We make teaching and service robots for colleges, schools and care homes, and sell them through dealers who also set them up and repair them.
The dealers want an indoor robot on wheels, with a column, one arm with a gripper, and a camera on top.

1. Volume is 100 a year. Works cost should stay under €12,000 with all electronics, and tooling under €20,000.
2. It must pick up and carry things of 1 kg, up to 80 mm wide, from tables 700 to 850 mm high. They stand up to 250 mm beyond the front of the base. The hand must stay level, so that a cup isn't spilt.
3. It must turn on the spot and move sideways along a desk, at 0.6 m/s in any direction. Its base may be 650 mm wide at most, with 20 mm of clearance under it.
4. It must drive on a ramp of 1 in 12, and stand there with the power off.
5. For vans and stairs: 60 kg and 1.4 m tall at most when packed.
6. It must run 3.5 hours on a charge.
7. It carries our camera (249 x 66 x 67 mm, 1/4-20 thread underneath) at least 1 m up, our computer (104 x 108 x 38 mm), and our laser scanner (50 x 50 x 70 mm), which needs a clear view of 240°.
8. A stop button to ISO 13850 must halt every drive, and nothing may sink or drop. A trapped person must be freed by hand, without tools.
9. Children will handle it: no cable may run outside the arm.
10. A dealer must change a wheel or the battery with hand tools, without laying the robot down.

We have our own machining, sheet-metal, welding, coating and printing shop, and regular suppliers for castings, mouldings, extrusions, grinding, gears, rubber and circuit boards.

**Design reasoning**

**A level hand at table height**

The cup sets the layout. If the upper arm hangs and the forearm is level, the hand stays level, and only its height has to change. The hand is 58 mm deep below its axis, so I grip about 70 mm above the table. That asks for axis heights of 770 to 920 mm.

One way is a fixed column and a fourth arm joint that pitches the hand. The other is a column that lifts. I size the arm first, stretched forward with 1 kg between the pads, 658 mm from the shoulder: 1 x 9.81 x 0.658 = 6.5 N m. I allow 5 kg of arm centred 290 mm out, another 14 N m, so about 21 N m in all. A fourth joint of 1.3 kg, 380 mm out, adds 5 N m. Its diameter of 86 mm pushes hand and load further out, for 2 N m more. That makes 28 N m, all that the shoulder gives continuously. The lift wins.

The upper arm is 166 mm long, and the elbow stands at 670 mm with the lift at its zero. A stroke from -20 to +310 mm puts the level hand at 650 to 980 mm. From the elbow, 12 mm ahead of the robot's centre, the pads' middle is 492 mm out. The base ends 230 mm ahead, so the hand works 274 mm beyond it. With the jaws 80 mm apart, the links draw the pads back by 23 mm, which leaves about 250 mm; swinging the upper arm forward gives more.

**Three wheels under a tall robot**

Two driven wheels with castors can't move sideways. Four omni wheels can, but on an uneven floor one hangs free unless it is sprung, and it needs a fourth gearmotor. Three omni wheels of Ø127 always stand, so I use no suspension.

The price is stability. Each wheel has two rows of rollers and touches the floor 223 or 243 mm from the centre, so at worst the front tipping line is only 223 x sin 30° = 111.5 mm ahead. With the arm stretched, load and arm pull forward with about 1.5 kg m. The other 47 kg hold back with 5.2 kg m if they are centred. Static work is safe, but a push high up is another matter, and I return to it below.

Each wheel has a 60 W servo motor on a right-angle 30:1 gearbox. That gives 0.19 x 30 x 0.85 = 4.8 N m and 100 rpm, or 0.66 m/s at the rim. Side plates, gearbox plate and cheek are milled from 6061 and bolted between two laser-cut plates of 10 and 4 mm, which makes the base a box. The axle, of C45, is carried at its far end by a bearing in the cheek, so the gearbox shaft isn't a cantilever.

**The lift**

I allow 16 kg for everything that rises, so 157 N. The lift motor gives 0.32 N m. On a trapezoidal screw of 5 mm lead, about 35% efficient, that is 140 N: too little. A 16 x 5 ball screw gives 2π x 0.32 x 0.9 / 0.005 = 360 N. A ball screw runs back under load, so the motor has a brake of 0.35 N m, against the 0.11 N m that the load puts on it.

The stretched arm's moment, about 27 N m at the rails, is taken by four blocks on two 15 mm rails. With the blocks 140 mm apart in height, that is about 100 N a block. The mast is an extrusion in 6063 with a closed cell at the back against twist. An extrusion comes out neither straight nor exact enough for rails, so rail seats, shoulders and the ribs for the screw's blocks are milled in one set-up. A shim between nut housing and spine takes up what is left.

**One joint, three times**

Shoulder, elbow and wrist roll share one cartridge, which also keeps a dealer's spares few. A planetary gearbox with 10 arc minutes of play would let the fingertips wander 2 mm at 679 mm, so I choose size 17 strain wave gears, 100:1 for shoulder and elbow and 50:1 for the wrist. A frameless motor of 0.42 N m gives 0.42 x 100 x 0.67 = 28 N m at the shoulder, against the 21 N m needed. The elbow is rated 24 N m and needs about 11. The wrist is rated 8 N m; a 1 kg load held 100 mm off its axis takes 1 N m.

One crossed roller bearing, 35 x 60 x 10, carries each output against tilting. The 0.5 N m brake on the rotor holds 50 N m through the 100:1 gear. Housings are turned from 6061 and output flanges from 7075. A ground stainless tube through the middle lets the cable pass.

**Holding the cup**

Two parallelogram fingers are driven by one M8 screw and a bronze nut block. Its friction locks the screw, so a stop doesn't drop the load: an M8 thread holds at any friction above 0.05, and greased bronze has about 0.1. With 280 N on the nut, the linkage gives 26 N a jaw when nearly shut, where it is weakest. At a friction of 0.5 two rubber pads carry 26 N; 1 kg needs 10 N. The jaws open to 95 mm.

**Skin, mass and tooling**

Moulded covers would use up the tooling money at 100 a year. The seven painted covers are laser-cut and bent from sheet, about 1.2 m² together. In 1.5 mm steel they weigh 14 kg and push the robot past 60 kg; in 5052 aluminium they weigh 5 kg. The mast's die is the only large tool. The two small covers over the barrels' cable notches are printed in PA12.

The base's front cover is split into a skirt and a band, which leaves a slot for the scanner. The slot runs 150 mm into each side wall, to 141° from straight ahead. The light bars lie inside the bottom plate's thickness, so the clearance stays 22 mm.

**Cables and stopping**

One Ø5 sleeved bus, plugged together from several leads, carries power and signals for the whole arm. It climbs behind the mast in an energy chain and runs from joint to joint through the hollow shafts. Two 8.5 A contacts a pole cover its estimated peak of 14.6 A.

The stop button opens the contactor's coil circuit, and also an enable line to every driver. The arm's brakes are fed from that line, so they close with it. Three buttons on the rear panel release the brakes of wheels, lift and arm while they are held.

**Assembly and service**

The three wheel units go on the bottom plate with the drivers, and the middle plate closes the box. The lift is built on a bench and bolted on, followed by skirt, rear shell, deck, battery, column covers and head. The joints are tested before the arm goes together.

Skirt and shell slide under shoulder studs, so none of their screws is reached from below. With a cover, the wheel's gate, its cheek and the axle's end screw off, and that corner on a block, the wheel slides out sideways with its axle. The battery lifts out through the deck hatch: with its flanges it is 270 x 85 mm, and the opening 276 x 93 mm.

**Against the brief**

- Cost and tooling: not costed; a priced parts list and an offer for the die are needed before release. One joint design, bent covers and a single extrusion die serve them.
- Payload, table heights, reach beyond the base and 80 mm width: met on paper, with the values above; at 80 mm width the reach has nothing to spare unless the upper arm swings forward, and lifting 1 kg is to be tested. More than 150 mm in from the table's edge, things lower than about 65 mm can be gripped only with the hand sloping down. There the level hand is missed: longer fingers or a slimmer hand must be worked out before release, unless the customer, still to be asked, needs no such grip.
- Speed: met at 24 V, 0.66 m/s sideways, the slowest direction, against 0.6 m/s; with the pack nearly flat it is to be tested. Turning on the spot: met, with all three wheels driven the same way round.
- Width 578 mm of 650 mm, clearance 22 mm against 20 mm: met.
- Ramp: driving is to be tested. Parked: met. Brakes of 0.08 N m give 0.08 x 30 = 2.4 N m a wheel. Facing up or down that holds 65 N against 43 N; across the slope 56 N, where brakes of 0.06 N m would hold only 42 N.
- Mass: my budget is 45 kg and the pieces add up to nearer 52 kg. Met either way as drawn, against 60 kg; castors, gas spring and reserve battery may add 8 kg at most.
- Height packed: met, 1.26 m of 1.4 m.
- Running time: 518 Wh at an average of 130 W is 4.0 h, or 3.5 h with a reserve. To be tested.
- Camera lens at 1.2 m or more against 1 m, computer, and scanner view, clear beyond the 120° needed on either side: met.
- Stop: to be tested to ISO 13850. Once closed, the brakes hold 0.35 N m against 0.11 N m at the lift, and 50 N m against 21 N m at the shoulder; how far both sink until then is still to be measured. As drawn, a stop with the lift up and the arm stretched may tip the robot.
- Freeing by hand: missed at the gripper, whose screw stays locked. With a flat pack the other brakes need the charger, and column and arm must be supported.
- No cable outside the arm: met. At both ends of the upper arm the sleeved lead would lie open for about 15 mm, in the 8 mm gap between barrel and bracket, so the notch covers reach over the link's bores.
- Wheel and battery change: met, if wheel, axle and bearing are one spare. The pressed-on bearing doesn't pass the wheel's bore.

The weakest point is a knock up high. With lift and arm right up, I estimate that 31 N at the head lifts a wheel. The drivers therefore ramp gently, and limit wheel torque above 100 mm of lift. Pins stop each joint, but only the controller keeps the arm off deck and column; its limits must be worked out and tried before release.

**To be done next**

None of this is in the model that follows yet, and all of it holds up the release:

1. Tipping: castors at the base's corners must move the tipping lines out to about 200 mm on every side, on ramps too, and leave the driven wheels their grip. What knock the robot then stands has to be worked out and tested.
2. Stopping: with the lift up and the arm stretched, I estimate the centre of gravity at 0.5 m. When the wheel brakes close, they tip the robot forward with 65 x 0.5 = 33 N m, and (5.2 - 1.5) x 9.81 = 36 N m hold it down. Brakes of 0.1 N m would tip it with 41 N m. Even with 0.08 N m, friction in the gearboxes adds to the braking: 33 / 0.85 = 39 N m, so as drawn the robot may tip. With the castors' tipping line at 200 mm, at least (47 x 0.2 - 1.5) x 9.81 = 77 N m hold it down. A stop still has to be tried with the lift up.
3. Freeing: a thumbwheel must open the gripper, and a reserve battery feed the release buttons. The wheel's place in the hand, the torque that a full grip asks of it, and the battery's size have to be worked out.
4. Sinking: with the brakes released, a gas spring must carry the column, and short-circuited motors slow the arm. The spring's force and place, and how fast the arm then sinks, have to be worked out.
5. Crushing: the force of lift and arm on a trapped hand has to be measured, and limited in their drivers.

design.py (build123d, millimetres) builds the pieces and their assembly, and ends with product, the parts list, where each made piece names the folder of its shop programs. Its other words: bodies: what moves as one, the first standing still; joins: how the copies of a body hold; joints: a tree, each at 0 in the pose drawn; stops: copies that meet at the end of a range; loops: pins that close a linkage; couples: gears, screws, belts and cables; rolls: how it runs on the floor; cables: drawn only; order: each copy with the way it comes from, and how far; show: about six seconds of the product at work; along: threaded on before the wire is fixed; yearly: how many are made in a year; spec: the ratings, loads, sizes and flows of such a product; drives: what moves each axis; tools: tool points with their payload; unit: two parts of one bought reducer or screw; tolerances: datums, sizes and fits that matter, by piece. Part 1 of 6:

FILE: design.py
"""Mobile service robot: a base on three omni wheels, a lifting column, an arm with a linkage gripper, and a camera head."""

import functools
import math
from collections import namedtuple

from build123d import *


UP, DOWN, LEFT, RIGHT, FRONT, BACK = (0, 0, 1), (0, 0, -1), (-1, 0, 0), (1, 0, 0), (0, -1, 0), (0, 1, 0)
CUT = Mode.SUBTRACT


# ---------------------------------------------------------------- patterns

def polar(radius, angle):
    return (radius * math.cos(math.radians(angle)), radius * math.sin(math.radians(angle)))


def circle_of(diameter, count, start=0):
    return [polar(diameter / 2, start + 360 * k / count) for k in range(count)]


def at_z(z, spots):
    return [(x, y, z) for x, y, *_ in spots]


def at_y(y, spots):
    return [(x, y, z) for x, z in spots]


def at_x(x, spots):
    return [(x, y, z) for y, z in spots]


def grid(first, second):
    return [(a, b) for a in first for b in second]


def both(spots):
    """Spots on the right, and their mirror images on the left."""
    return [*spots, *((-x, *rest) for x, *rest in spots[::-1] if x)]


def about(middle, half):
    return (middle - half, middle + half)


def along(a, b, run, depth=0):
    """The point that lies run along the line from a to b, and depth to its left."""
    length = math.dist(a, b)
    dx, dy = (b[0] - a[0]) / length, (b[1] - a[1]) / length
    return (a[0] + dx * run - dy * depth, a[1] + dy * run + dx * depth)


def turn_at(a, b, c):
    """How far the path a, b, c turns left at b, in radians."""
    return math.remainder(math.atan2(c[1] - b[1], c[0] - b[0]) - math.atan2(b[1] - a[1], b[0] - a[0]), math.tau)


def inset(path, depth, closed=True):
    """The path moved to its left, which is inward on an outline."""
    out = []
    for k, b in enumerate(path):
        a, c = path[k - 1], path[(k + 1) % len(path)]
        if not closed and k == len(path) - 1:
            out.append(along(a, b, math.dist(a, b), depth))
        else:
            out.append(along(b, c, depth * math.tan(turn_at(a, b, c) / 2) if closed or k else 0, depth))
    return out


def seen_from(frame, spots):
    """Spots of a unit, in the coordinates in which its frame stands."""
    return [tuple((frame * Pos(*spot)).position) for spot in spots]


def frame(origin, z_dir, x_dir):
    return Plane(origin, x_dir=x_dir, z_dir=z_dir).location


# ---------------------------------------------------------------- shop standards

PITCH = {2.5: 0.45, 3: 0.5, 4: 0.7, 5: 0.8, 6: 1, 8: 1.25}
CLEARANCE = {2.5: 2.9, 3: 3.4, 4: 4.5, 5: 5.5, 6: 6.6}
COUNTERBORE = {2.5: 5, 3: 6, 4: 8, 5: 10, 6: 11}
COUNTERSINK = 2.24  # ISO 10642 head, in thread diameters
CLINCH_HOLE, CLINCH_M4_HOLE = 4.2, 5.4  # M3 and M4 self-clinching nuts
COVER_GAP = 0.6  # between a bent cover and a machined face
RING_PRESS = 0.01  # N7 seats and k5 journals: the fit keeps a ring from creeping, and opposed shoulders locate it
DOWEL_SLIP = 0.05  # a dowel stays in one piece, and the other lifts off it by hand
LEAD_IN = 0.5
SHEET, SHEET_BEND = 1.5, 2
BRACKET, BRACKET_BEND = 3, 4
LIGHT_BRACKET, LIGHT_BEND = 2, 2.5

# ---------------------------------------------------------------- base

WHEEL_ANGLES = (-30, 90, 210)
WHEEL_FACE, WHEEL_FACE_HALF = 267, 106
CORNER_FRONT = along((0, 0), polar(1, WHEEL_ANGLES[0]), WHEEL_FACE, -WHEEL_FACE_HALF)
CORNER_WIDE = along((0, 0), polar(1, WHEEL_ANGLES[0]), WHEEL_FACE, WHEEL_FACE_HALF)
CORNER_SIDE, CORNER_REAR = (213, 187), (WHEEL_FACE_HALF, WHEEL_FACE)
BASE_OUTLINE = both([CORNER_FRONT, CORNER_WIDE, CORNER_SIDE, CORNER_REAR])
FRONT_PATH, REAR_PATH = BASE_OUTLINE[-2:] + BASE_OUTLINE[:2], BASE_OUTLINE[1:-1]
BASE_FRONT = CORNER_FRONT[1]
BOTTOM_Z, BOTTOM_TOP, BOTTOM_PROUD = 22, 32, 5
MIDDLE_Z, MIDDLE_TOP = 150, 154
SLOT_TOP, SLOT_RUN = 188, 150
DECK_Z, DECK_TOP, DECK_RIM = 256, 260, 22
RIM_FLANGE, RIM_SCREW_DEPTH = 38, 29
SKIRT_FLANGE, SKIRT_SCREW_DEPTH = 19, 12
SEAM = 0.8
GRILLE_Z, GRILLE_HOLE, GRILLE_PITCH, GRILLE_ROW, GRILLE_ROWS, GRILLE_COUNT = 221, 4.5, 7.5, 6.5, 5, 43
VENT_X, VENT_Z = range(-70, 71, 14), 100
BAND_BAR, BAND_BAR_Z, BAND_BAR_SCREW_X = (290, 9, 4), 196, (-136, 0, 136)
RIM_SCREWS = both([(0, BASE_FRONT + RIM_SCREW_DEPTH), (130, BASE_FRONT + RIM_SCREW_DEPTH), *(along(CORNER_FRONT, CORNER_WIDE, run, RIM_SCREW_DEPTH) for run in (50, 162))])
SHELL_SCREWS = both([*(along(CORNER_WIDE, CORNER_SIDE, run, RIM_SCREW_DEPTH) for run in (45, 205)), along(CORNER_SIDE, CORNER_REAR, 67, RIM_SCREW_DEPTH)])
SKIRT_TOP_SCREWS = both([(110, BASE_FRONT + SKIRT_SCREW_DEPTH), *(along(CORNER_FRONT, CORNER_WIDE, run, SKIRT_SCREW_DEPTH) for run in about(WHEEL_FACE_HALF, 55))])
STUD_D, STUD_PLAY, STUD_HEAD = 4, 0.5, (7, 2)  # the covers' feet slide under shoulder studs, so that they come off with the robot standing
SKIRT_STUDS = both([(130, BASE_FRONT + SKIRT_SCREW_DEPTH)])
SHELL_STUDS = both([along(CORNER_WIDE, CORNER_SIDE, run, SKIRT_SCREW_DEPTH) for run in (40, 200)])
MAST_POSTS, MAST_POST_D = both([(80, 75), (80, 178)]), 16
DECK_POSTS, DECK_POST_D = both([(70, -92), (185, 20), (102, 213)]), 12
HATCH_X, HATCH_Y, HATCH_T, HATCH_LAP = 152, (-80, 35), 2, 14
HATCH_SCREWS = both(grid([HATCH_X - HATCH_LAP / 2], (-55, 15)))
STOP_BUTTON, STOP_HOLE = (197, 95), 22.3
START_BUTTON = (-160, 163)
ANTENNAS, ANTENNA_HOLE = [(-160, 87), (-160, 116)], 6.5
PANEL_Z, PANEL_HOLE = 205, 16.2
RELEASE_BUTTONS = grid((-30, 0, 30), [PANEL_Z - 27])  # wheels, lift and arm
MAIN_SWITCH, CHARGE_SOCKET, CONVERTER_FUSE, RELEASE_FUSE = grid((45, -45, 15, -15), [PANEL_Z])
REAR_PANEL = [MAIN_SWITCH, CHARGE_SOCKET, CONVERTER_FUSE, RELEASE_FUSE, *RELEASE_BUTTONS]
SCANNER_Y, SCANNER_Z, SCANNER_W = -192, 124, 50
SCANNER_SCREWS = grid(about(0, 18), about(SCANNER_Y, 18))
SCANNER_BRACKET_SCREWS = both([(46, SCANNER_Y)])
SPEAKER_X, SPEAKER_SCREWS = 89, at_z(DECK_Z, grid(about(0, 25), [-176]))
BATTERY_Y, BATTERY_SIZE, BATTERY_SOCKET, BATTERY_WELL = -20, (220, 85, 90), (70, 77), (44, 40, 24)
BATTERY_SIDE_SCREWS, BATTERY_FOOT_SCREWS = grid(about(0, 25), [34]), grid([BATTERY_SIZE[0] / 2 + 16], about(0, 25))
CABLE_HOLES, CABLE_HOLE_D = [(-30, 43), (30, 43), (130, 185), (-110, 45)], 30
CONTROLLER_AT, CONTROLLER_SIZE, CONTROLLER_LIFT, BOARD_T = (-160, 100), (70, 100), 8, 1.6
CONTROLLER_HOLES = grid(about(0, CONTROLLER_SIZE[0] / 2 - 4), about(0, CONTROLLER_SIZE[1] / 2 - 4))
CONTROLLER_PLUGS = dict(zip(("supply", "CAN", "USB", "lower limit", "upper limit", "front light", "right light", "left light", "stop"),
                            grid([27], range(-32, 33, 16)) + grid([-27], range(-32, 17, 16))))
LIGHT_LENGTH, LIGHT_DEPTH = 190, 40
SIDE_ANGLE = math.degrees(math.atan2(CORNER_SIDE[1] - CORNER_WIDE[1], CORNER_SIDE[0] - CORNER_WIDE[0]))
SIDE_LIGHT = along(CORNER_WIDE, CORNER_SIDE, 139, LIGHT_DEPTH)

# Cased units, each on two ears: length, width, height, and where they stand
EAR, EAR_T = 5, 2
DRIVER_SOCKETS = {"supply": 8, "CAN in": 6.5, "CAN out": 6.5, "motor": 9, "release in": 5, "release out": 5}  # the one pin-out of all four drivers, and each keyed socket's width
SOCKET_COUNTS = {"Servo driver": len(DRIVER_SOCKETS), "Distribution block": 11, "Precharge relay": 3, "Shunt regulator": 1, "Converter": 6, "Charge guard": 2, "Computer": 7, "Camera adapter": 3, "Router": 4}
SOCKET_PITCH, SOCKET_EDGE, SOCKET_DEPTH = 10, 6.5, 4
CASES = {
    "Servo driver": ((66, 55, 24), [Pos(x, y, BOTTOM_TOP) * Rot(0, 0, -3 * x) for x, y in grid((30, -30), (-42, 48))]),
    "Contactor": ((40, 40, 45), [Pos(55, -155, BOTTOM_TOP)]),
    "Precharge relay": ((32, 22, 20), [Pos(-2, -144, BOTTOM_TOP) * Rot(0, 0, 180)]),
    "Distribution block": ((114, 40, 36), [Pos(38, -110, BOTTOM_TOP)]),
    "Shunt regulator": ((70, 50, 22), [Pos(128, 135, BOTTOM_TOP) * Rot(0, 0, 90)]),
    "Converter": ((100, 60, 22), [Pos(0, -120, MIDDLE_Z) * Rot(0, 180, 0)]),
    "Charge guard": ((50, 20, 14), [Pos(-108, 115, MIDDLE_TOP) * Rot(0, 0, -90)]),
    "Computer": ((104, 108, 38), [Pos(154, 96, MIDDLE_TOP) * Rot(0, 0, 90)]),
    "Camera adapter": ((56, 30, 16), [Pos(-12, 215, MIDDLE_TOP) * Rot(0, 0, 180)]),
    "Router": ((52, 44, 22), [Pos(-137, 185, MIDDLE_TOP)]),
    "Light bar": ((LIGHT_LENGTH, 12, 11), [Pos(x, y, BOTTOM_TOP + EAR_T) * Rot(0, 0, angle) * Rot(180, 0, 0) for x, y, angle in
                                           ((0, BASE_FRONT + LIGHT_DEPTH, 0), (*SIDE_LIGHT, SIDE_ANGLE), (-SIDE_LIGHT[0], SIDE_LIGHT[1], -SIDE_ANGLE))]),
}
FLOOR_UNITS, SHELF_UNITS = ("Servo driver", "Contactor", "Precharge relay", "Distribution block", "Shunt regulator"), ("Computer", "Router", "Charge guard", "Camera adapter")
MOTOR_WINDOW, FLOOR_WINDOWS = ((-25, 95), (-88, -36)), [((-185, -98), (-10, 88)), ((-165, -112), (168, 205)), ((68, 100), (10, 52))]  # air comes in here


def ears(name):
    return at_z(EAR_T, both([(CASES[name][0][0] / 2 + EAR, 0)]))


def sockets(name):
    (_, width, height), count = CASES[name][0], SOCKET_COUNTS.get(name, 0)
    return [((k - (count - 1) / 2) * SOCKET_PITCH, width / 2 - SOCKET_EDGE, height - SOCKET_DEPTH) for k in range(count)]


def ear_spots(*names):
    return [spot for name in names for place in CASES[name][1] for spot in seen_from(place, ears(name))]


# ---------------------------------------------------------------- wheel unit: z outward along the axle, y up

WHEEL_D, WHEEL_Z, WHEEL_W, WHEEL_WEB = 127, 23, 40, 13
ROLLER_D, ROLLER_LENGTH, ROLLER_PIN, ROLLERS = 19, 30, 4, 8
GEARBOX_FACE, FRAME_T, FRAME_SIDE, FRAME_DEPTH, CHEEK_T = 190, 10, 89, 55, 8
FRAME_FOOT, FRAME_HEAD = BOTTOM_TOP - WHEEL_D / 2, MIDDLE_Z - WHEEL_D / 2
CHEEK_Z, CHEEK_SINK = FRAME_T + FRAME_DEPTH, 3
FRAME_EDGE_SCREWS = both(grid([FRAME_SIDE], (-8, 20)))
FRAME_END_Z = (20, 40)
WHEEL_SLOT, GATE_HALF, GATE_T = 59, 74.5, 6  # each wheel's slot is open to the plate's edge, and a screwed gate shuts it
GATE_Z, GATE_SCREWS = WHEEL_FACE + BOTTOM_PROUD - GEARBOX_FACE, both([(67, (BOTTOM_Z + BOTTOM_TOP - WHEEL_D) / 2)])
GEARBOX_PILOT, GEARBOX_SCREWS = 32, circle_of(50, 4, 45)
MOTOR_SOCKET, MOTOR_END = (144, 30, -62), 153
WHEEL_SHAFT, WHEEL_SHAFT_END, KEY, KEY_Z = 12, 36, 4, (14, 34)
AXLE_FLANGE_Z, AXLE_PILOT, AXLE_JOURNAL, WHEEL_SCREWS = 15, 24, 20 + RING_PRESS, circle_of(38, 4, 45)
WHEELS = [frame((*polar(GEARBOX_FACE, a), WHEEL_D / 2), (*polar(1, a), 0), (*polar(1, a + 90), 0)) for a in WHEEL_ANGLES]
FRAME_SPOTS = [spot for unit in WHEELS for spot in seen_from(unit, at_y(0, grid(about(0, FRAME_SIDE), FRAME_END_Z)))]

# ---------------------------------------------------------------- column

LOWER_PATH = [(-75, 232), (-75, 70), (-47, 42), (47, 42), (75, 70), (75, 232)]
UPPER_PATH = [(-62, 222), (-62, 65), (-47, 50), (47, 50), (62, 65), (62, 222)]
LOWER_X, LOWER_REAR = LOWER_PATH[-1]
UPPER_X, UPPER_REAR = UPPER_PATH[-1]
UPPER_FRONT = UPPER_PATH[2][1]
RING_TOP, COLLAR_Z, COLLAR_TOP, RING_PROUD, RING_LIP, SLIDE_GAP = 272, 671, 685, 6, 13, 3.2
LOWER_SCREW_Y, LOWER_SCREW_Z, LOWER_BACK_X = (96, 211), (RING_TOP + 6, COLLAR_Z - 6), about(0, 45)
RING_SCREWS = both(grid([71], (125, 185)))
WIPER_SIZE, WIPER_Y = (50, 12, 4), 146  # felt, squeezed by a fifth
UPPER_Z, UPPER_TOP, SLOPE_Y, SLOPE_Z, SHOULDER_Z = 290, 1169, 127, 1120, 836
COVER_SCREW_Y, COVER_BRACKET_Z, COVER_SCREW_HALF, COVER_BRACKET_HALF = 114, (778, 1104), 17.5, 28
SLOPE_SCREW = (177, 1122)
BACK_SCREWS = [(UPPER_REAR - 13, z) for z in (390, 740)] + [SLOPE_SCREW]  # all stand over the collar when the lift is up
SLOPE_ANGLE = math.degrees(math.atan2(UPPER_TOP - SLOPE_Z, UPPER_REAR - SLOPE_Y))
GROMMET = Pos(38, *along((SLOPE_Y, UPPER_TOP), (UPPER_REAR, SLOPE_Z), 18)) * Rot(-SLOPE_ANGLE, 0, 0)
GROMMET_HOLE, CAMERA_LEAD_D = 20, 5  # the lead's plug passes the hole

# The lift inside the column
LIFT_RANGE = (-20, 310)
MAST_X, MAST_Y, MAST_Z, MAST_TOP, MAST_WALL, MAST_PAD, MAST_MOUTH = 44, (98, 190), 164, 1075, 4, 11, 26
MAST_WEB, CELL_WALL, MAST_STOCK, RAIL_SHOULDER, MILLED_Z = (153, 157), 3, 1, 3, 490
RIB_X, RIB_Y = 17, MAST_WEB[0] - 1
MAST_SCREWS = both([(35, MAST_Y[0] + 5), (MAST_X - MAST_PAD / 2, MAST_Y[1] - MAST_PAD / 2)])
RAIL_X, RAIL_Z, RAIL_LENGTH, RAIL_W = 34, 515, 545, 15
RAIL_HOLES = [32.5 + 60 * k for k in range(9)]
BLOCK_Z, BLOCK_HOLES = (572, 712), grid(about(0, 13), about(0, 13))
SPINE_X, SPINE_Y, SPINE_Z, BLOCK_HALF = 53, (61, 71), 545, 17
SPINE_SEAT, SPINE_SEAT_TOP = SPINE_Y[1] - 1, 749.5
BLOCK_THREAD, BLOCK_SINK, OIL_CARTRIDGE = 5, 3, 14  # HGH15CA has M4 x 5, blind, and its screws enter 4
BLOCK_SCREWS = [(x + dx, z + dz) for x, z in grid(about(0, RAIL_X), BLOCK_Z) for dx, dz in BLOCK_HOLES]
BRACKET_SCREW_X = 40
BRACKET_SCREWS = grid(about(0, BRACKET_SCREW_X), [z for middle in COVER_BRACKET_Z for z in about(middle, COVER_SCREW_HALF)])
SCREW_Y, SCREW_LEAD = 128, 5
LIFT_BLOCK_OUTLINE = both([(21, -31), (31, 2), (31, RIB_Y - SCREW_Y)])
LIFT_BLOCK_SCREW_X = about(0, 22)
MOTOR_MOUNT_Z, THRUST_BLOCK_Z, END_BLOCK_Z = (501, 513), (557, 579), (995, 1011)
MAST_BACK_SCREWS = grid(LIFT_BLOCK_SCREW_X, [sum(z) / 2 for z in (MOTOR_MOUNT_Z, THRUST_BLOCK_Z, END_BLOCK_Z)])
LIFT_MOTOR_SCREWS, THRUST_CAP_SCREWS, THRUST_CAP_T = circle_of(46, 2, 45), circle_of(37, 4), 4
COUPLING_Z, COUPLING_SCREWS, THRUST_Z = 513.5, grid([8.5], (5, 25)), THRUST_BLOCK_Z[1] - 16
THRUST_SPACER, LOCK_NUT_H = 7, 8
LOCK_NUT_Z = THRUST_Z - THRUST_SPACER - LOCK_NUT_H
NUT_HOUSING_Z, NUT_SCREWS, NUT_SHIM = (624, 660), circle_of(38, 4, 45), 0.5
NUT_HOUSING_SCREWS = grid(about(0, 12), about(sum(NUT_HOUSING_Z) / 2, 10))
NUT_FLANGE = 10
SERVICE_HOLES = [(0, NUT_HOUSING_Z[0] - NUT_FLANGE / 2 + LIFT_RANGE[1]), *((x, COUPLING_Z + z) for x, z in COUPLING_SCREWS)]  # with the lift up: to the nut's nipple and the coupling's screws
BUFFERS, BUFFER_H, BUFFER_HEAD = both([(16, -25.5)]), NUT_HOUSING_Z[0] + LIFT_RANGE[0] - THRUST_BLOCK_Z[1], 4
CHAIN_W, CHAIN_T, CHAIN_R, CHAIN_LOOP_Z, CHAIN_SIDE, CHAIN_GAP = 23, 12.5, 38, 1000, MAST_X + 4, 1
CHAIN_Y, CHAIN_HEAD_X = MAST_Y[1] + CHAIN_GAP + CHAIN_W / 2, CHAIN_SIDE - CHAIN_T / 2
CHAIN_FOOT_X = CHAIN_HEAD_X - 2 * CHAIN_R
CHAIN_FIXED_Z, CHAIN_MOVING_Z, CHAIN_SCREW_HALF, CHAIN_END_HALF = 970, sum(NUT_HOUSING_Z) / 2, 7, 15
CHAIN_FOOT_SCREWS, CHAIN_HEAD_SCREWS = grid([CHAIN_FOOT_X + 12], about(CHAIN_FIXED_Z, CHAIN_SCREW_HALF)), grid([CHAIN_Y], about(CHAIN_MOVING_Z, CHAIN_SCREW_HALF))
# The chain bracket goes on up the mast's side as a guard. Arm bus and camera lead are tied to its outer face, so that it always lies between them and the mast
GUARD_FACE, GUARD_Y, GUARD_Z, GUARD_TAB_Z, GUARD_TAB_X = CHAIN_SIDE + LIGHT_BRACKET, (113, 140), (567, 1100), (CHAIN_MOVING_Z, 868, 1040), (29, 36)
CHAIN_BRACKET_SCREWS = grid(GUARD_TAB_X[1:], [z for middle in GUARD_TAB_Z for z in about(middle, 8)])
ARM_RISER, CAMERA_RISER = (123, 578), (128.5, 583.5)  # y on the way up, and z on the way from the chain
TIE_W, TIE_T, TIE_SLOT = 3.6, 1, (2.5, 5)
PAIR_TIES = [((ARM_RISER[0] + CAMERA_RISER[0]) / 2, z, 0) for z in (620, 715, 810)] + [(168, (ARM_RISER[1] + CAMERA_RISER[1]) / 2, 90)]  # y, z and turn
LEAD_TIES = [(CAMERA_RISER[0], z, 0) for z in (900, 995, 1090)] + [(99, SHOULDER_Z, 90)]
TIE_SPANS = (CAMERA_RISER[0] - ARM_RISER[0] + CAMERA_LEAD_D, CAMERA_LEAD_D)
FLAG_Z, FLAG_Y, SWITCH_X, SWITCH_EARLY = (GUARD_Z[0], 592), MAST_Y[1] + 9, 20, 5  # each switch sees the guard's flag 5 before the buffer, across a gap of 2
LIMIT_SWITCHES = [(SWITCH_X, FLAG_Z[0] + LIFT_RANGE[0] + SWITCH_EARLY), (SWITCH_X, FLAG_Z[1] + LIFT_RANGE[1] - SWITCH_EARLY)]
RISER_CLIP_Z, SWITCH_CLIP_Z, SWITCH_LEAD_X = (400, 640, 880), (300, 480, 660, 840), -9
ON_SCREW = Pos(0, SCREW_Y, 0)

# ---------------------------------------------------------------- head

HEAD_PLATE_TOP, HEAD_Y, HEAD_Z, HEAD_TILT, TILT_RANGE = 1174, 78, 1240, 18, (-33, 27)
UPRIGHT_X, UPRIGHT_W, TILT_WASHER = (134, 140), 25, 1
HOOD_X, HOOD_T, HOOD_HALF, HOOD_TOP, HOOD_BOTTOM = UPRIGHT_X[0] - TILT_WASHER, 2.5, 26, 32, -29
HOOD_CHEEK_T = 6
HOOD_SCREWS = both(grid([HOOD_X - HOOD_CHEEK_T / 2], about(0, HOOD_HALF - 6)))
CAMERA_W, CAMERA_Y, CAMERA_Z, CAMERA_FOOT = 249, (-36, 30), (-14, 29), -38
TRIPOD, LENS, CAMERA_SOCKET = (0, -12), (-91, 8), (90, -8)
MICROPHONE_BACK, CRADLE_SECTION, CRADLE_TONGUE = 2, (18, 10), (50, 5)  # the cradle lies behind the microphone bar
CRADLE_SCREWS = grid(about(MICROPHONE_BACK + CRADLE_SECTION[0] / 2, 4.5), [HOOD_BOTTOM + CRADLE_SECTION[1] / 2])
TILT_CLAMP_R, TILT_CLAMP_ANGLE, TILT_PIVOT = 14, -90 - sum(TILT_RANGE) / 2, 6
TILT_CLAMP = polar(TILT_CLAMP_R, TILT_CLAMP_ANGLE - HEAD_TILT)
HEAD_SCREWS = both([(35, sum(SPINE_Y) / 2)])
UPRIGHT_SCREWS = both(grid([sum(UPRIGHT_X) / 2], about(HEAD_Y, 8)))
HEAD = Pos(0, HEAD_Y, HEAD_Z) * Rot(HEAD_TILT, 0, 0)

# ---------------------------------------------------------------- joint cartridge: z inward from the output face

BARREL_D, NOSE_D, FLANGE_D, FLANGE_T = 86, 78, 60, 6
FLANGE_SCREWS, FLANGE_DOWEL, FLANGE_RECESS = circle_of(50, 6, 30), polar(25, 180), 20
SEAL_D, SEAL_W, CLAMP_Z = (45, 52), 4, 6.5
CROSS_D, CROSS_Z, CROSS_NIP = (35, 60), (13, 23), 0.02
TIE_SCREWS, TIE_SEAT = circle_of(69, 6, 30), 3.2
STOP_PIN, STOP_PIN_R, STOP_PIN_ROOT, STOP_PIN_PRESS = 5, 34.5, 23.5, 0.03
FLEX_Z, FLEX_BOSS, FLEX_BOSS_D, FLEX_SCREWS, FLEX_RELIEF = 26, 3, 27.2, circle_of(19, 6), 0.5  # the hub of a size 17 cup; its bore of 10 is centred by the cable tube
SPLINE_Z, SPLINE_SCREWS = (FLEX_Z + 20, FLEX_Z + 26.5), circle_of(54, 8, 22.5)  # size 17: 20 from the cup's mounting face to the near face of a spline 6.5 wide
SPLINE_D, SPLINE_SPIGOT, SPIGOT_LENGTH, SPLINE_RECESS = 60, 48, 2.5, 1.5
CAN_D, CAN_START, CAN_FLANGE_Z, CAN_END, PLATE_END = 62, SPLINE_Z[1] - SPLINE_RECESS, 57, 79, 84
STATOR_D, STATOR_Z, AIR_GAP_D, WINDING_GROOVE, WINDING_ROOM = 50, (62, 76), 30, (31.5, 48), 3
ROTOR_SHAFT_D, ROTOR_SEAT, CAM_SEAT, ROTOR_BEARING_Z, ROTOR_SHAFT_Z = 17 + RING_PRESS, 20, 16, (55.5, 77), (44.5, 96)
ROTOR_BORE, ROTOR_BEARING_D, ROTOR_SEAL_D, ROTOR_SEAL_W, SPRING_GAP = 12, 26, 14, 3, 1
BRAKE_Z, BRAKE_FLANGE = (PLATE_END, 95), 2
BRAKE_SCREWS, BOARD_POSTS = circle_of(56, 3, 0), circle_of(56, 3, 60)
TUBE_D, TUBE_BORE, TUBE_PRESS, TUBE_START, TUBE_END = 10, 8, 0.03, 10, 100
BUSH_D, BUSH_END, FLANGE_RECESS_DEPTH = 13, 8, 3
JOINT_BOARD_Z, JOINT_BOARD_D, JOINT_BOARD_BORE, PLUG_PASS = 102, 66, 16, 16  # a bus plug, 12.9 x 7, passes a hole or notch of 16
MAGNET_D, MAGNET_T, MAGNET_SENSOR_R = 26, 2.5, 11.5  # 54 to 92 mT at the sensor
CODE_DISC_D, CODE_DISC_TOP, CODE_TRACK_R = 42, 98.4, 18  # 2 under its sensor
CODE_HUB_D, CODE_HUB_LENGTH = 21.5, 5
BARREL_FLANGE_END, BARREL_MOUTH, BARREL_WALL, BARREL_RIM = 65, 70, 2.5, 12
REAR_SCREWS, REAR_DOWELS = circle_of(77, 6, 30), circle_of(77, 2, 120)
CHEEK_FACES, CHEEK_R = (-10, 3), 40
BUNDLE_D, POWER_TAIL, SIGNAL_TAIL = 5, 1.6, 0.9  # the sleeved bus, and the thickness of the two flat rows of cores in which it ends
CABLE_WAY, CHANNEL_Z, CHANNEL_FLOOR, CHANNEL_GRIP = 7, -4.4, -7, (31, 41)
BARREL_NOTCH, NOTCH_COVER_LENGTH, NOTCH_COVER_HALF, NOTCH_GRIP, PRINT_PLAY = 19, 42, 11, 12, 0.3
NOTCH_HOOD_END, NOTCH_HOOD_WALL = 72, 2  # the cover's hood ends beyond the bore of the upper arm's link
STATOR_LEAD, BRAKE_LEAD, STATOR_LEAD_Z, STATOR_PLUG_R, BRAKE_PLUG_R, LEAD_NOTCH = 30, 325, 77.5, 27.5, 27.5, 5
STATOR_PLUG = (5.2, 11.8, 8)  # MR30
# The bus's sockets on a joint board, Micro-Fit 3.0 for power and JST GH for the signals: depth, width, height, how far the plug stands out, and its latch's thickness
BUS_SOCKET, SIGNAL_SOCKET = (9.9, 15.65, 4.4, 7, 1), (4.1, 8.25, 3.4, 2.5, 0.5)
BUS_PEG_D, BUS_PEGS = 3, [(-4.6, y) for y in about(0, 2.35)]  # Micro-Fit 3.0's board locks, from the socket's mouth
BUS_MOUTHS, SIGNAL_MOUTHS = [(-1, -17.8, 180), (30.5, 0, 0)], [(-18, -1.5, 0), (14, -5.5, 270)]  # x, y and the way that each opens: for the tube's lead, and for the lead from outside
LOOP_Z = 110.8

# ---------------------------------------------------------------- arm

ARM_X, ARM_Y, ELBOW_Z, FOREARM_ANGLE = -10, -12, 670, 44
SHOULDER_RANGE, ELBOW_SWING, WRIST_SWING = (0, 150), 100, 170
OVER_TRAVEL, SHOULDER_BACK_TRAVEL = 1.5, 0.3  # the shoulder stops before the elbow reaches the collar
SHOULDER_FACE, ELBOW_FACE, JOINT_REAR, LEG_T = 52, 44, -68, 9
SHOULDER_SKIRT, ELBOW_SKIRT, WRIST_SKIRT = 9, 34, 42
LINK, FOOT_T = 48, 8
LINK_END = (SHOULDER_Z - ELBOW_Z - LINK) / 2
LINK_SCREWS, LINK_DOWELS, LINK_BORE = grid(about(0, 16), about(0, 16)), [(0, -18), (0, 18)], 22
MOUNT_X, MOUNT_FRONT, MOUNT_HALF = (-45, SHOULDER_FACE - CHEEK_FACES[0]), 41, 35
MOUNT_BACK = UPPER_FRONT - COVER_GAP
MOUNT_BOSS_X, MOUNT_BOSS_HALF, MOUNT_CABLE = (-32, 36), 28, (24, SHOULDER_Z)
MOUNT_SCREWS, MOUNT_SINK, MOUNT_CABLE_D = grid((-22, 8), about(SHOULDER_Z, 18)), 8.5, 19
ARM_PLUG_D, ARM_PLUG_FRONT, ARM_PLUG_HOOD, ARM_LEAD_Y = 18, 50, (14, 35), 74.5
MOUNT_GROOVE, MOUNT_COVER_X, MOUNT_COVER_HALF, MOUNT_COVER_T = 6, (12, SHOULDER_FACE - CHEEK_FACES[1] - 0.3), 12.5, 4
MOUNT_COVER_SCREWS = grid([40], about(SHOULDER_Z, 8))
MOUNT_DOWELS = [(-25, SHOULDER_Z), (26, SHOULDER_Z + 20)]
MOUNT_CHEEK_X, MOUNT_CHEEK_SCREWS, MOUNT_CHEEK_DOWELS = SHOULDER_FACE - sum(CHEEK_FACES) / 2, (-28, -10, 10, 28), about(0, 19)
HUB_CAP_D, HUB_CAP_T, HUB_CAP_FLOOR, HUB_CAP_BEVEL = 62, 11, 4.5, 4
ELBOW_CAP_T, ELBOW_CAP_FLOOR, ELBOW_CAP_BORE, ELBOW_CAP_SCREWS = 14, 7, 50, circle_of(56, 3, 90)
YOKE_CAP_D, YOKE_CAP_T = 26, 2
WRIST_FACE, WRIST_REAR, WRIST_COVER_T = 217, 103, 6
YOKE_END, YOKE_BASE, YOKE_HALF, YOKE_KNEE = WRIST_REAR - WRIST_COVER_T, 9, 36, 50
YOKE_AXIS = ELBOW_FACE - ARM_X
YOKE_SCREWS, YOKE_DOWELS = grid((2, -15), about(0, 24)), [(-6, -14), (-10, 15)]
YOKE_BORE_X, WRIST_LEAD_X = 58.5, 12  # the lead runs in a bore along the yoke's slant, whose axis meets the flange's plane here
YOKE_SLANT, SPOT_FACE_HALF, SPOT_FACE_SINK = 45, (6.5, 4.5), 4.5  # the drill starts on a flat that is square to it, under the wrist cover
YOKE_BORE_MOUTH = Plane((YOKE_END, 0, YOKE_END - YOKE_BORE_X), x_dir=BACK, z_dir=(polar(1, YOKE_SLANT)[0], 0, polar(1, YOKE_SLANT)[1])).offset(-SPOT_FACE_SINK)
LOBE_R, LOBE_OFFSET, HOUSING_WALL = 28, 30, 2.5
SHOULDER = frame((SHOULDER_FACE, ARM_Y, SHOULDER_Z), LEFT, DOWN)
ELBOW = frame((ELBOW_FACE, ARM_Y, ELBOW_Z), LEFT, UP)
FOREARM = Pos(ARM_X, ARM_Y, ELBOW_Z) * Rot(180 - FOREARM_ANGLE, 0, 0)
WRIST = FOREARM * frame((0, 0, WRIST_FACE), DOWN, RIGHT)
JOINTS = [SHOULDER, ELBOW, WRIST]
OUTPUTS = [SHOULDER * Rot(0, 0, 270), ELBOW * Rot(0, 0, 180 + FOREARM_ANGLE), WRIST]
JOINT_LENGTHS = [SHOULDER_FACE - JOINT_REAR, ELBOW_FACE - JOINT_REAR, WRIST_FACE - WRIST_REAR]

# ---------------------------------------------------------------- hand: z along the forearm, from the elbow

NECK_D, NECK_END, NECK_FLANGE, NECK_SPIGOT, NECK_SCREWS = 42, 272, 6.5, 22, circle_of(32, 4, 45)
NECK_FLANGE_D, NECK_DOWEL, WRIST_LUG_R, WRIST_LUG_W = 58, (16, 0), 37, 5  # dowel and stop lug
HAND_D, HAND_FLOOR, HAND_SEAM, HAND_END = 88, 277, 322, 342
HAND_SCREWS = both([polar(38.5, 55), (17, -46)])
MOTOR_PLATE_Z, PLATE_LEDGE, GEAR_ROOM_END, GEAR_Z = (318, 324), 0.6, 336, (330, 335.5)
GRIP_MOTOR, GRIP_MOTOR_D, GRIP_MOTOR_SCREWS = (0, -LOBE_OFFSET), 28, both([(10, -LOBE_OFFSET)])
GRIP_DRIVER_SCREWS, GRIP_DRIVER_SOCKETS = both([(15.5, 21.5)]), (15, 26)
PINION_TEETH, GEAR_TEETH, MODULE, BACKLASH = 20, 40, 1, 0.1
LEAD_SCREW_D, LEAD_SCREW_END, JOURNAL, LEAD_BEARING_D, SET_SCREW_Z, MOTOR_FLAT = 8, 388, 6, 15, 327.3, 1.5
JOURNAL_FLAT = 2.5
PALM_MOUNT_D, PALM_FLANGE_Z, PALM_MOUNT_SCREWS = 44, (356, 362), circle_of(30, 4, 45)
PALM_MOUNT_Y, GREASE_Z = 22.5, 358
PALM_MOUNT_DOWELS, PALM_DOWELS, NUT_RELIEF = both([(16, 0)]), both([(35, 0)]), 1.5
PALM_X, PALM_WINDOW, PALM_T, LINK_T, LINK_PLAY, LINK_W = 38, 24.5, 14, 4, 0.3, 11
GRIP_T = PALM_T + 2 * (LINK_PLAY + LINK_T)
OUTER_PIVOT, INNER_PIVOT, LINK_LENGTH, LINK_ANGLE, LINK_OPEN = (31, 382), (11, 395), 64, 18, 68
CRANK, CRANK_ANGLE, KNEE, FORKS = 18, 43, (35, 14), (14, 44)
PIN, BUSH, NUT_BLOCK_H = 4, 6, 12
PAD_X, PAD_T, PAD_LENGTH, FINGERTIP = 8, 3, 42, 513
TOE_IN = 0.3  # degrees: the tips meet first, and the pads lie flat once the pins have taken up their play
LINK_SPAN = polar(LINK_LENGTH, 90 - LINK_ANGLE)
CRANK_PIN, OUTER_PIN, INNER_PIN = [(x + dx, y + dy) for (x, y), (dx, dy) in
                                   ((OUTER_PIVOT, polar(CRANK, 180 + CRANK_ANGLE)), (OUTER_PIVOT, LINK_SPAN), (INNER_PIVOT, LINK_SPAN))]
LINK_SHUT = math.degrees(math.asin((LINK_SPAN[0] - PAD_X) / LINK_LENGTH))
GRIP_RANGE = [OUTER_PIVOT[1] - polar(CRANK, CRANK_ANGLE + LINK_ANGLE - angle)[1] - CRANK_PIN[1] for angle in (LINK_SHUT, LINK_OPEN)]
PALM_SCREWS = both([(29.5, 0)])
FINGERS = [FOREARM * Rot(0, 0, angle) * Rot(90, 0, 0) for angle in (0, 180)]
PIVOTS = [OUTER_PIVOT, CRANK_PIN, OUTER_PIN, INNER_PIVOT, INNER_PIN]


# ================================================================ features

Bore = namedtuple("Bore", "kind size at way depth through head")
BORES, PROFILES = [], []  # the holes and turned profiles of the piece that was built last


def prism(outline, z0, z1, radius=0, plane=Plane.XY, mode=Mode.ADD):
    """Extrudes a polygon from z0 to z1. A corner (x, y, r) has a radius of its own."""
    with BuildSketch() as section:
        Polygon(*[corner[:2] for corner in outline], align=None)
        for x, y, *own in outline:
            if r := (own[0] if own else radius):
                fillet(section.vertices().sort_by_distance((x, y, 0))[0], r)
    raised(section.sketch, z0, z1, plane, mode)


def raised(sketch, z0, z1, plane=Plane.XY, mode=Mode.ADD):
    extrude(plane.offset(z0).location * sketch, z1 - z0, dir=plane.z_dir, mode=mode)


def block(xs, ys, zs, radius=0, plane=Plane.XY, mode=Mode.ADD):
    prism([(xs[0], ys[0]), (xs[1], ys[0]), (xs[1], ys[1]), (xs[0], ys[1])], *zs, radius, plane, mode)


def discs(d, z0, z1, spots=((0, 0),), plane=Plane.XY, mode=Mode.ADD):
    with BuildSketch() as section:
        with Locations(*[spot[:2] for spot in spots]):
            Circle(d / 2)
    raised(section.sketch, z0, z1, plane, mode)


def slots(pairs, width, z0, z1, plane=Plane.XY, mode=CUT):
    with BuildSketch() as section:
        for a, b in pairs:
            SlotCenterPoint(along(a, b, math.dist(a, b) / 2), b, width)
    raised(section.sketch, z0, z1, plane, mode)


def arc_slot(radius, start, end, width, z0, z1, plane=Plane.XY):
    with BuildSketch() as section:
        SlotArc(Edge.make_three_point_arc(*(polar(radius, a) for a in (start, (start + end) / 2, end))), width)
    raised(section.sketch, z0, z1, plane, CUT)


def turned(*steps, mode=Mode.ADD):
    """Revolves a closed profile of (diameter, z) about Z. A corner (d, z, c) is chamfered by c."""
    points, corners = [], [(d / 2, z) for d, z, *_ in steps]
    for k, (corner, step) in enumerate(zip(corners, steps)):
        points += [along(corner, corners[n % len(corners)], step[2]) for n in (k - 1, k + 1)] if len(step) > 2 else [corner]
    PROFILES.append(points)
    with BuildSketch(Plane.XZ) as section:
        Polygon(*points, align=None)
    revolve(section.sketch, Axis.Z, mode=mode)


def sleeve(inner, outer, z0, z1, edge=0):
    broken = (edge,) if edge else ()
    turned((inner, z0), (outer, z0, *broken), (outer, z1, *broken), (inner, z1))


def bored(kind, size, spots, way, depth, outline, through, head=0):
    """Cuts one tool's outline of (diameter, depth) into the face that looks along way."""
    BORES.extend(Bore(kind, size, tuple(spot), tuple(way), depth, through, head) for spot in spots)
    points = [(0, 0, 0), *((d / 2, 0, -down) for d, down in outline)]
    tool = Solid.revolve(Face(Wire.make_polygon(points)), 360, Axis.Z)
    add([tool.moved(Plane(spot, z_dir=way).location) for spot in spots], mode=CUT)


def tapped(size, spots, way, depth, through=False):
    core, bottom = size - PITCH[size], depth + 2 * PITCH[size]
    end = [(0, depth)] if through else [(core, depth), (core, bottom), (0, bottom + 0.18 * core)]
    bored("tap", size, spots, way, depth, [(size, 0), (size, depth), *end], through)


def drilled(d, spots, way, depth, through=True):
    bored("drill", d, spots, way, depth, [(d, 0), (d, depth), (0, depth + (0 if through else 0.18 * d))], through)


def reamed(d, spots, way, depth, through=False):
    end = [(0, depth)] if through else [(d - 0.2, depth), (d - 0.2, depth + 0.6), (0, depth + 0.6 + 0.18 * d)]
    bored("ream", d, spots, way, depth, [(d + 0.6, 0), (d, 0.3), (d, depth), *end], through)


def cleared(size, spots, way, depth):
    drilled(CLEARANCE[size], spots, way, depth)


def counterbored(size, spots, way, depth, head):
    wide, d = COUNTERBORE[size], CLEARANCE[size]
    bored("counterbore", size, spots, way, depth, [(wide, 0), (wide, head), (d, head), (d, depth), (0, depth)], True, head)


def countersunk(size, spots, way, depth):
    wide, d = COUNTERSINK * size, CLEARANCE[size]
    bored("countersink", size, spots, way, depth, [(wide, 0), (d, (wide - d) / 2), (d, depth), (0, depth)], True, wide)


def seat(d, spot, way, depth, through=False):
    """A bored H7 seat with a lead-in."""
    bored("seat", d, [spot], way, depth, [(d + 2 * LEAD_IN, 0), (d, LEAD_IN), (d, depth), (0, depth)], through)


def folded(path, t, r, z0, z1, plane=Plane.XY, mode=Mode.ADD):
    """A bent sheet from its section: the metal lies to the left of path."""
    lefts = [None, *(turn_at(*path[k - 1:k + 2]) > 0 for k in range(1, len(path) - 1)), None]
    face = [(*p, 0 if left is None else r + t * left) for p, left in zip(path, lefts)]
    back = [(*p, 0 if left is None else r + t * (not left)) for p, left in zip(inset(path, t, False), lefts)]
    prism(face + back[::-1], z0, z1, 0, plane, mode)


def wall_spans(path):
    """For each wall of a bent cover: its ends, and by how much its bends draw in at a unit of depth."""
    draws = [0, *(math.tan(turn_at(*path[k - 1:k + 2]) / 2) for k in range(1, len(path) - 1)), 0]
    return list(zip(path, path[1:], draws, draws[1:]))


def flange(span, z, way, width, plane=Plane.XY):
    """Folds a mitred flange inward from a wall's edge. Its outer face lies at z; way is 1 at the top and -1 at the bottom."""
    a, b, draw_a, draw_b = span
    bend, length = SHEET_BEND + SHEET, math.dist(a, b)
    start, end = (bend + 1) * draw_a + 0.3, length - (bend + 1) * draw_b - 0.3
    if not width:
        return prism([along(a, b, run, depth) for run, depth in ((start, 0), (end, 0), (end, SHEET), (start, SHEET))], *sorted((z - way * bend, z - way * 0.2)), 0, plane)
    origin, inward, onward = (plane.from_local_coords((*along(a, b, *step), z)) for step in ((start, 0), (start, 1), (start + 1, 0)))
    section = Plane(origin, x_dir=inward - origin, z_dir=onward - origin)
    folded([(0, -way * (bend + 1)), (0, 0), (bend + 1, 0)][::-way], SHEET, SHEET_BEND, 0, end - start, section)
    ends = [(start, bend + 1), (end, bend + 1), (end - (width - bend - 1) * draw_b, width), (start + (width - bend - 1) * draw_a, width)]
    prism([along(a, b, *corner) for corner in ends], *sorted((z - way * SHEET, z)), 0, plane)


def shell(path, z0, z1, bottoms, tops, mitres=(0, 0)):
    """A faceted cover, with a flange of the given width, or none, at the bottom and top of each wall."""
    path = [along(path[0], path[1], SEAM), *path[1:-1], along(path[-1], path[-2], SEAM)]
    folded(path, SHEET, SHEET_BEND, z0 + SHEET_BEND + SHEET, z1 - SHEET_BEND - SHEET)
    spans = [list(span) for span in wall_spans(path)]
    spans[0][2], spans[-1][3] = mitres
    for span, bottom, top in zip(spans, bottoms, tops):
        flange(span, z0, -1, bottom)
        flange(span, z1, 1, top)


def lobed(d, lobe, wall=0, bosses=(), boss_d=0, radius=8.5):
    """The section of a round housing with a side lobe, or of the room in it between its screw bosses."""
    angle = math.degrees(math.atan2(lobe[1], lobe[0]))
    with BuildSketch() as section:
        with Locations(Rot(0, 0, angle)):
            Circle(d / 2 - wall)
        with Locations(Pos(*lobe) * Rot(0, 0, angle + 180)):
            Circle(LOBE_R - wall)
        creases = [v for v in section.vertices() if abs(math.dist((v.X, v.Y), lobe) - LOBE_R + wall) + abs(math.hypot(v.X, v.Y) - d / 2 + wall) < 0.001]
        fillet(creases, 8.5 + wall)
        if bosses:
            with Locations(*[Pos(x, y) * Rot(0, 0, math.degrees(math.atan2(y, x))) for x, y in bosses]):
                Circle(boss_d / 2, mode=CUT)
            fillet([v for v in section.vertices() if any(abs(math.dist((v.X, v.Y), boss) - boss_d / 2) < 0.001 for boss in bosses)], radius)
    return section.sketch


def toothed(teeth, z0, z1):
    """Involute teeth, 20 degrees, with one tooth on +X."""
    pitch, pressure = MODULE * teeth / 2, math.radians(20)
    base, tip, root = pitch * math.cos(pressure), pitch + MODULE, pitch - 1.25 * MODULE
    involute = lambda r: math.tan(math.acos(base / r)) - math.acos(base / r)
    half = lambda r: math.degrees((math.pi * MODULE - BACKLASH) / (4 * pitch) + involute(pitch) - involute(max(r, base)))
    radii = [root + (tip - root) * k / 5 for k in range(6)]
    with BuildSketch() as section:
        with BuildLine():
            for middle in (360 * k / teeth for k in range(teeth)):
                Spline(*[polar(r, middle - half(r)) for r in radii])
                ThreePointArc(polar(tip, middle - half(tip)), polar(tip, middle), polar(tip, middle + half(tip)))
                Spline(*[polar(r, middle + half(r)) for r in radii[::-1]])
                ThreePointArc(polar(root, middle + half(root)), polar(root, middle + 180 / teeth), polar(root, middle + 360 / teeth - half(root)))
        make_face()
    raised(section.sketch, z0, z1)


def hexagon(across, z0, z1, mode=Mode.ADD):
    prism(circle_of(across / math.cos(math.pi / 6), 6), z0, z1, mode=mode)


# ================================================================ base

def make_bottom_plate():
    t, ((length, width, _), lights), ((x0, x1), (z0, z1)) = BOTTOM_TOP - BOTTOM_Z, CASES["Light bar"], MOTOR_WINDOW
    with BuildPart() as plate:
        prism(inset(BASE_OUTLINE, -BOTTOM_PROUD), 0, t, 6)
        for unit in WHEELS:
            slot = both([(WHEEL_SLOT, WHEEL_Z - 3, 5), (WHEEL_SLOT, GATE_Z - GATE_T, 0), (GATE_HALF + 0.3, GATE_Z - GATE_T, 0), (GATE_HALF + 0.3, GATE_Z + 1, 0)])
            prism([(*seen_from(unit, [(x, 0, z)])[0][:2], radius) for x, z, radius in slot], 0, t, mode=CUT)
            tapped(3, seen_from(Pos(0, 0, -BOTTOM_Z) * unit, at_z(GATE_Z - GATE_T, GATE_SCREWS)), Plane(unit).z_dir, 7.5)
            prism([p[:2] for p in seen_from(unit, at_y(0, [(x0, z0), (x1, z0), (x1, z1), (x0, z1)]))], 0, t, 12, mode=CUT)
        for xs, ys in FLOOR_WINDOWS:
            block(xs, ys, (0, t), 12, mode=CUT)
        for bar in lights:  # the light bars lie in the plate, out of a door sill's way
            prism([p[:2] for p in seen_from(bar, both([(length / 2 + 0.5, y, 0) for y in about(0, width / 2 + 0.5)]))], 0, t, 3, mode=CUT)
        countersunk(5, at_z(0, FRAME_SPOTS), DOWN, t)
        countersunk(6, at_z(0, MAST_POSTS), DOWN, t)
        tapped(3, at_z(0, ear_spots(*FLOOR_UNITS, "Light bar") + SKIRT_STUDS + SHELL_STUDS), DOWN, t, True)
    return plate.part


def make_wheel_gate():
    """With skirt or shell, gate and cheek off and the axle's screw out, the wheel slides off the gearmotor with its axle."""
    with BuildPart() as gate:
        block(about(0, GATE_HALF), (BOTTOM_Z - WHEEL_D / 2, FRAME_FOOT), (GATE_Z - GATE_T, GATE_Z))
        countersunk(3, at_z(GATE_Z, GATE_SCREWS), UP, GATE_T)
    return gate.part


def make_middle_plate():
    t = MIDDLE_TOP - MIDDLE_Z
    battery = [(x * side, BATTERY_Y + y) for x, y in BATTERY_FOOT_SCREWS for side in (1, -1)]
    with BuildPart() as plate:
        prism(inset(BASE_OUTLINE, 3), 0, t, 4)
        block(about(0, SCANNER_W / 2 + 1), about(SCANNER_Y, SCANNER_W / 2 + 1), (0, t), 3, mode=CUT)
        discs(CABLE_HOLE_D, 0, t, CABLE_HOLES, mode=CUT)
        block(about(0, 90), about(BATTERY_Y, 30), (0, t), 10, mode=CUT)  # windows under the battery, the mast, the computer and the controller
        block(about(0, 60), (80, 178), (0, t), 10, mode=CUT)
        block((115, 193), (58, 134), (0, t), 10, mode=CUT)
        block(about(CONTROLLER_AT[0], 22), about(CONTROLLER_AT[1], 35), (0, t), 10, mode=CUT)
        discs(CLEARANCE[5], 0, t, FRAME_SPOTS, mode=CUT)
        discs(CLEARANCE[6], 0, t, MAST_POSTS, mode=CUT)
        discs(CLEARANCE[4], 0, t, DECK_POSTS, mode=CUT)
        cleared(3, at_z(t, SKIRT_TOP_SCREWS), UP, t)
        tapped(3, at_z(t, ear_spots("Converter", *SHELF_UNITS) + SCANNER_BRACKET_SCREWS + seen_from(Pos(*CONTROLLER_AT), CONTROLLER_HOLES)), UP, t, True)
        tapped(4, at_z(t, battery), UP, t, True)
    return plate.part

def make_deck():
    t = DECK_TOP - DECK_Z
    with BuildPart() as plate:
        prism(inset(BASE_OUTLINE, DECK_RIM), 0, t, 4)
        prism(inset(UPPER_PATH, -SLIDE_GAP), 0, t, 4, mode=CUT)
        block(about(0, HATCH_X - HATCH_LAP), (HATCH_Y[0] + HATCH_LAP, HATCH_Y[1] - 8), (0, t), 4, mode=CUT)
        discs(STOP_HOLE, 0, t, [STOP_BUTTON], mode=CUT)
        discs(PANEL_HOLE, 0, t, [START_BUTTON], mode=CUT)
        discs(ANTENNA_HOLE, 0, t, ANTENNAS, mode=CUT)
        discs(CLEARANCE[4], 0, t, RING_SCREWS, mode=CUT)
        countersunk(3, at_z(t, RIM_SCREWS + SHELL_SCREWS + [(x + side, y) for x, y, _ in SPEAKER_SCREWS for side in about(0, SPEAKER_X)]), UP, t)
        countersunk(4, at_z(t, DECK_POSTS), UP, t)
        tapped(3, at_z(t, HATCH_SCREWS), UP, t, True)
    return plate.part


def make_hatch():
    with BuildPart() as plate:
        prism(both([(HATCH_X - 16, HATCH_Y[0]), (HATCH_X, HATCH_Y[0] + 16), (HATCH_X, HATCH_Y[1])]), 0, HATCH_T, 3)
        discs(CLEARANCE[3], 0, HATCH_T, HATCH_SCREWS, mode=CUT)
    return plate.part


SEAM_MITRE = math.tan(turn_at(CORNER_FRONT, CORNER_WIDE, CORNER_SIDE) / 2)


def make_front_skirt():
    with BuildPart() as skirt:
        shell(FRONT_PATH, BOTTOM_TOP, MIDDLE_Z, (0, SKIRT_FLANGE, 0), [SKIRT_FLANGE] * 3, [SEAM_MITRE] * 2)
        block(about(0, SCANNER_BRACKET_SCREWS[0][0] + 10), (BASE_FRONT + 7, SCANNER_Y), about(MIDDLE_Z, 2), 2, mode=CUT)
        discs(CLINCH_HOLE, *about(MIDDLE_Z, 2), SKIRT_TOP_SCREWS, mode=CUT)
        slots([((x, y), (x, y + SKIRT_FLANGE)) for x, y in SKIRT_STUDS], STUD_D + STUD_PLAY, *about(BOTTOM_TOP, 2))
    return skirt.part


def make_front_band():
    rows = [(row, GRILLE_COUNT - abs(row)) for row in range(-(GRILLE_ROWS // 2), GRILLE_ROWS // 2 + 1)]
    grille = [((k - (count - 1) / 2) * GRILLE_PITCH, GRILLE_Z + row * GRILLE_ROW) for row, count in rows for k in range(count)]
    with BuildPart() as band:
        folded([along(*FRONT_PATH[:2], SEAM), *FRONT_PATH[1:-1], along(*FRONT_PATH[:-3:-1], SEAM)], SHEET, SHEET_BEND, SLOT_TOP, GRILLE_Z)
        shell(FRONT_PATH, SLOT_TOP, DECK_Z, [0] * 3, [RIM_FLANGE] * 3, [SEAM_MITRE] * 2)
        discs(GRILLE_HOLE, *about(-BASE_FRONT, 2), grille, Plane.XZ, CUT)
        discs(CLEARANCE[3], *about(-BASE_FRONT, 2), grid(BAND_BAR_SCREW_X, [BAND_BAR_Z]), Plane.XZ, CUT)
        discs(CLINCH_HOLE, *about(DECK_Z, 2), RIM_SCREWS, mode=CUT)
    return band.part


def make_band_bar():
    """Stiffens the band's free edge over the scanner's slot."""
    length, width, t = BAND_BAR
    with BuildPart() as bar:
        block(about(0, length / 2), about(0, width / 2), (0, t), 2)
        tapped(3, at_z(t, grid(BAND_BAR_SCREW_X, [0])), UP, t, True)
    return bar.part


def make_rear_shell():
    slot = [along(CORNER_WIDE, CORNER_SIDE, run, depth) for run, depth in ((-5, -3), (SLOT_RUN, -3), (SLOT_RUN, 3), (-5, 3))]
    with BuildPart() as cover:
        shell(REAR_PATH, BOTTOM_TOP, DECK_Z, (SKIRT_FLANGE, 0, 0, 0, SKIRT_FLANGE), [RIM_FLANGE] * 5, [SEAM_MITRE] * 2)
        for side in (1, -1):
            prism([(x * side, y) for x, y in slot], MIDDLE_Z, SLOT_TOP, mode=CUT)
        slots([(STOP_BUTTON, (STOP_BUTTON[0], STOP_BUTTON[1] - 70))], 36, *about(DECK_Z, 2))  # passes the stop switch as the shell is drawn back
        discs(PANEL_HOLE, *about(-WHEEL_FACE, 2), REAR_PANEL, Plane.XZ, CUT)
        slots([((x, VENT_Z), (x, VENT_Z + 30)) for x in VENT_X] + [((x, 226), (x, 240)) for x in VENT_X], 4, *about(-WHEEL_FACE, 2), Plane.XZ)
        discs(CLINCH_HOLE, *about(DECK_Z, 2), SHELL_SCREWS, mode=CUT)
        slots([((x, y), (x, y - 2 * SKIRT_FLANGE)) for x, y in SHELL_STUDS], STUD_D + STUD_PLAY, *about(BOTTOM_TOP, 2))
        discs(12, *about(BOTTOM_TOP, 2), [(x - math.copysign(3, x), y - 14) for x, y in SHELL_STUDS], mode=CUT)  # widens each slot's mouth
    return cover.part


def post(d, length, thread):
    with BuildPart() as part:
        sleeve(0, d, 0, length, LEAD_IN)
        tapped(thread, [(0, 0, 0)], DOWN, 2.5 * thread)
        tapped(thread, [(0, 0, length)], UP, 2.5 * thread)
    return part.part


def make_mast_post():
    return post(MAST_POST_D, MIDDLE_Z - BOTTOM_TOP, 6)


def make_deck_post():
    return post(DECK_POST_D, DECK_Z - MIDDLE_TOP, 4)


def make_scanner_bracket():
    inner, outer = SCANNER_W / 2 + 8, SCANNER_BRACKET_SCREWS[0][0] + 8
    path = [(-outer, MIDDLE_Z), (-inner, MIDDLE_Z), (-inner + 4, SCANNER_Z), (inner - 4, SCANNER_Z), (inner, MIDDLE_Z), (outer, MIDDLE_Z)]
    with BuildPart() as bracket:
        folded(path[::-1], LIGHT_BRACKET, LIGHT_BEND, -SCANNER_Y - 25, -SCANNER_Y + 25, Plane.XZ)
        discs(CLEARANCE[3], *about(SCANNER_Z, 3), SCANNER_SCREWS, mode=CUT)
        discs(CLEARANCE[3], *about(MIDDLE_Z, 3), SCANNER_BRACKET_SCREWS, mode=CUT)
    return bracket.part


def make_battery_flange():
    x = BATTERY_SIZE[0] / 2
    with BuildPart() as bracket:
        folded([(x, 44), (x, 0), (x + 25, 0)], LIGHT_BRACKET, LIGHT_BEND, -35, 35, Plane.XZ)
        discs(CLEARANCE[4], 0, LIGHT_BRACKET, BATTERY_FOOT_SCREWS, mode=CUT)
        discs(CLEARANCE[4], x, x + LIGHT_BRACKET, BATTERY_SIDE_SCREWS, Plane.YZ, CUT)
    return bracket.part


def make_controller_board():
    with BuildPart() as board:
        block(about(0, CONTROLLER_SIZE[0] / 2), about(0, CONTROLLER_SIZE[1] / 2), (0, BOARD_T), 3)
        discs(3.2, 0, BOARD_T, CONTROLLER_HOLES, mode=CUT)
    return board.part


# ================================================================ wheel unit

def make_wheel_side_plate():
    front, back, relief = FRAME_T, CHEEK_Z, 16
    with BuildPart() as plate:
        prism([(FRAME_FOOT, front), (FRAME_HEAD, front), (FRAME_HEAD, back - relief), (FRAME_HEAD - relief, back), (FRAME_FOOT, back)], *about(0, FRAME_T / 2), 0, Plane.YZ)
        block((36, 62), (front + 12, back - 14), about(0, FRAME_T / 2), 7, Plane.YZ, CUT)
        for y, way in ((FRAME_FOOT, FRONT), (FRAME_HEAD, BACK)):
            tapped(5, at_y(y, grid([0], FRAME_END_Z)), way, 11.5)
        for z, way in ((front, DOWN), (back, UP)):
            tapped(5, at_z(z, [(0, y) for _, y in FRAME_EDGE_SCREWS[:2]]), way, 12.5)
    return plate.part
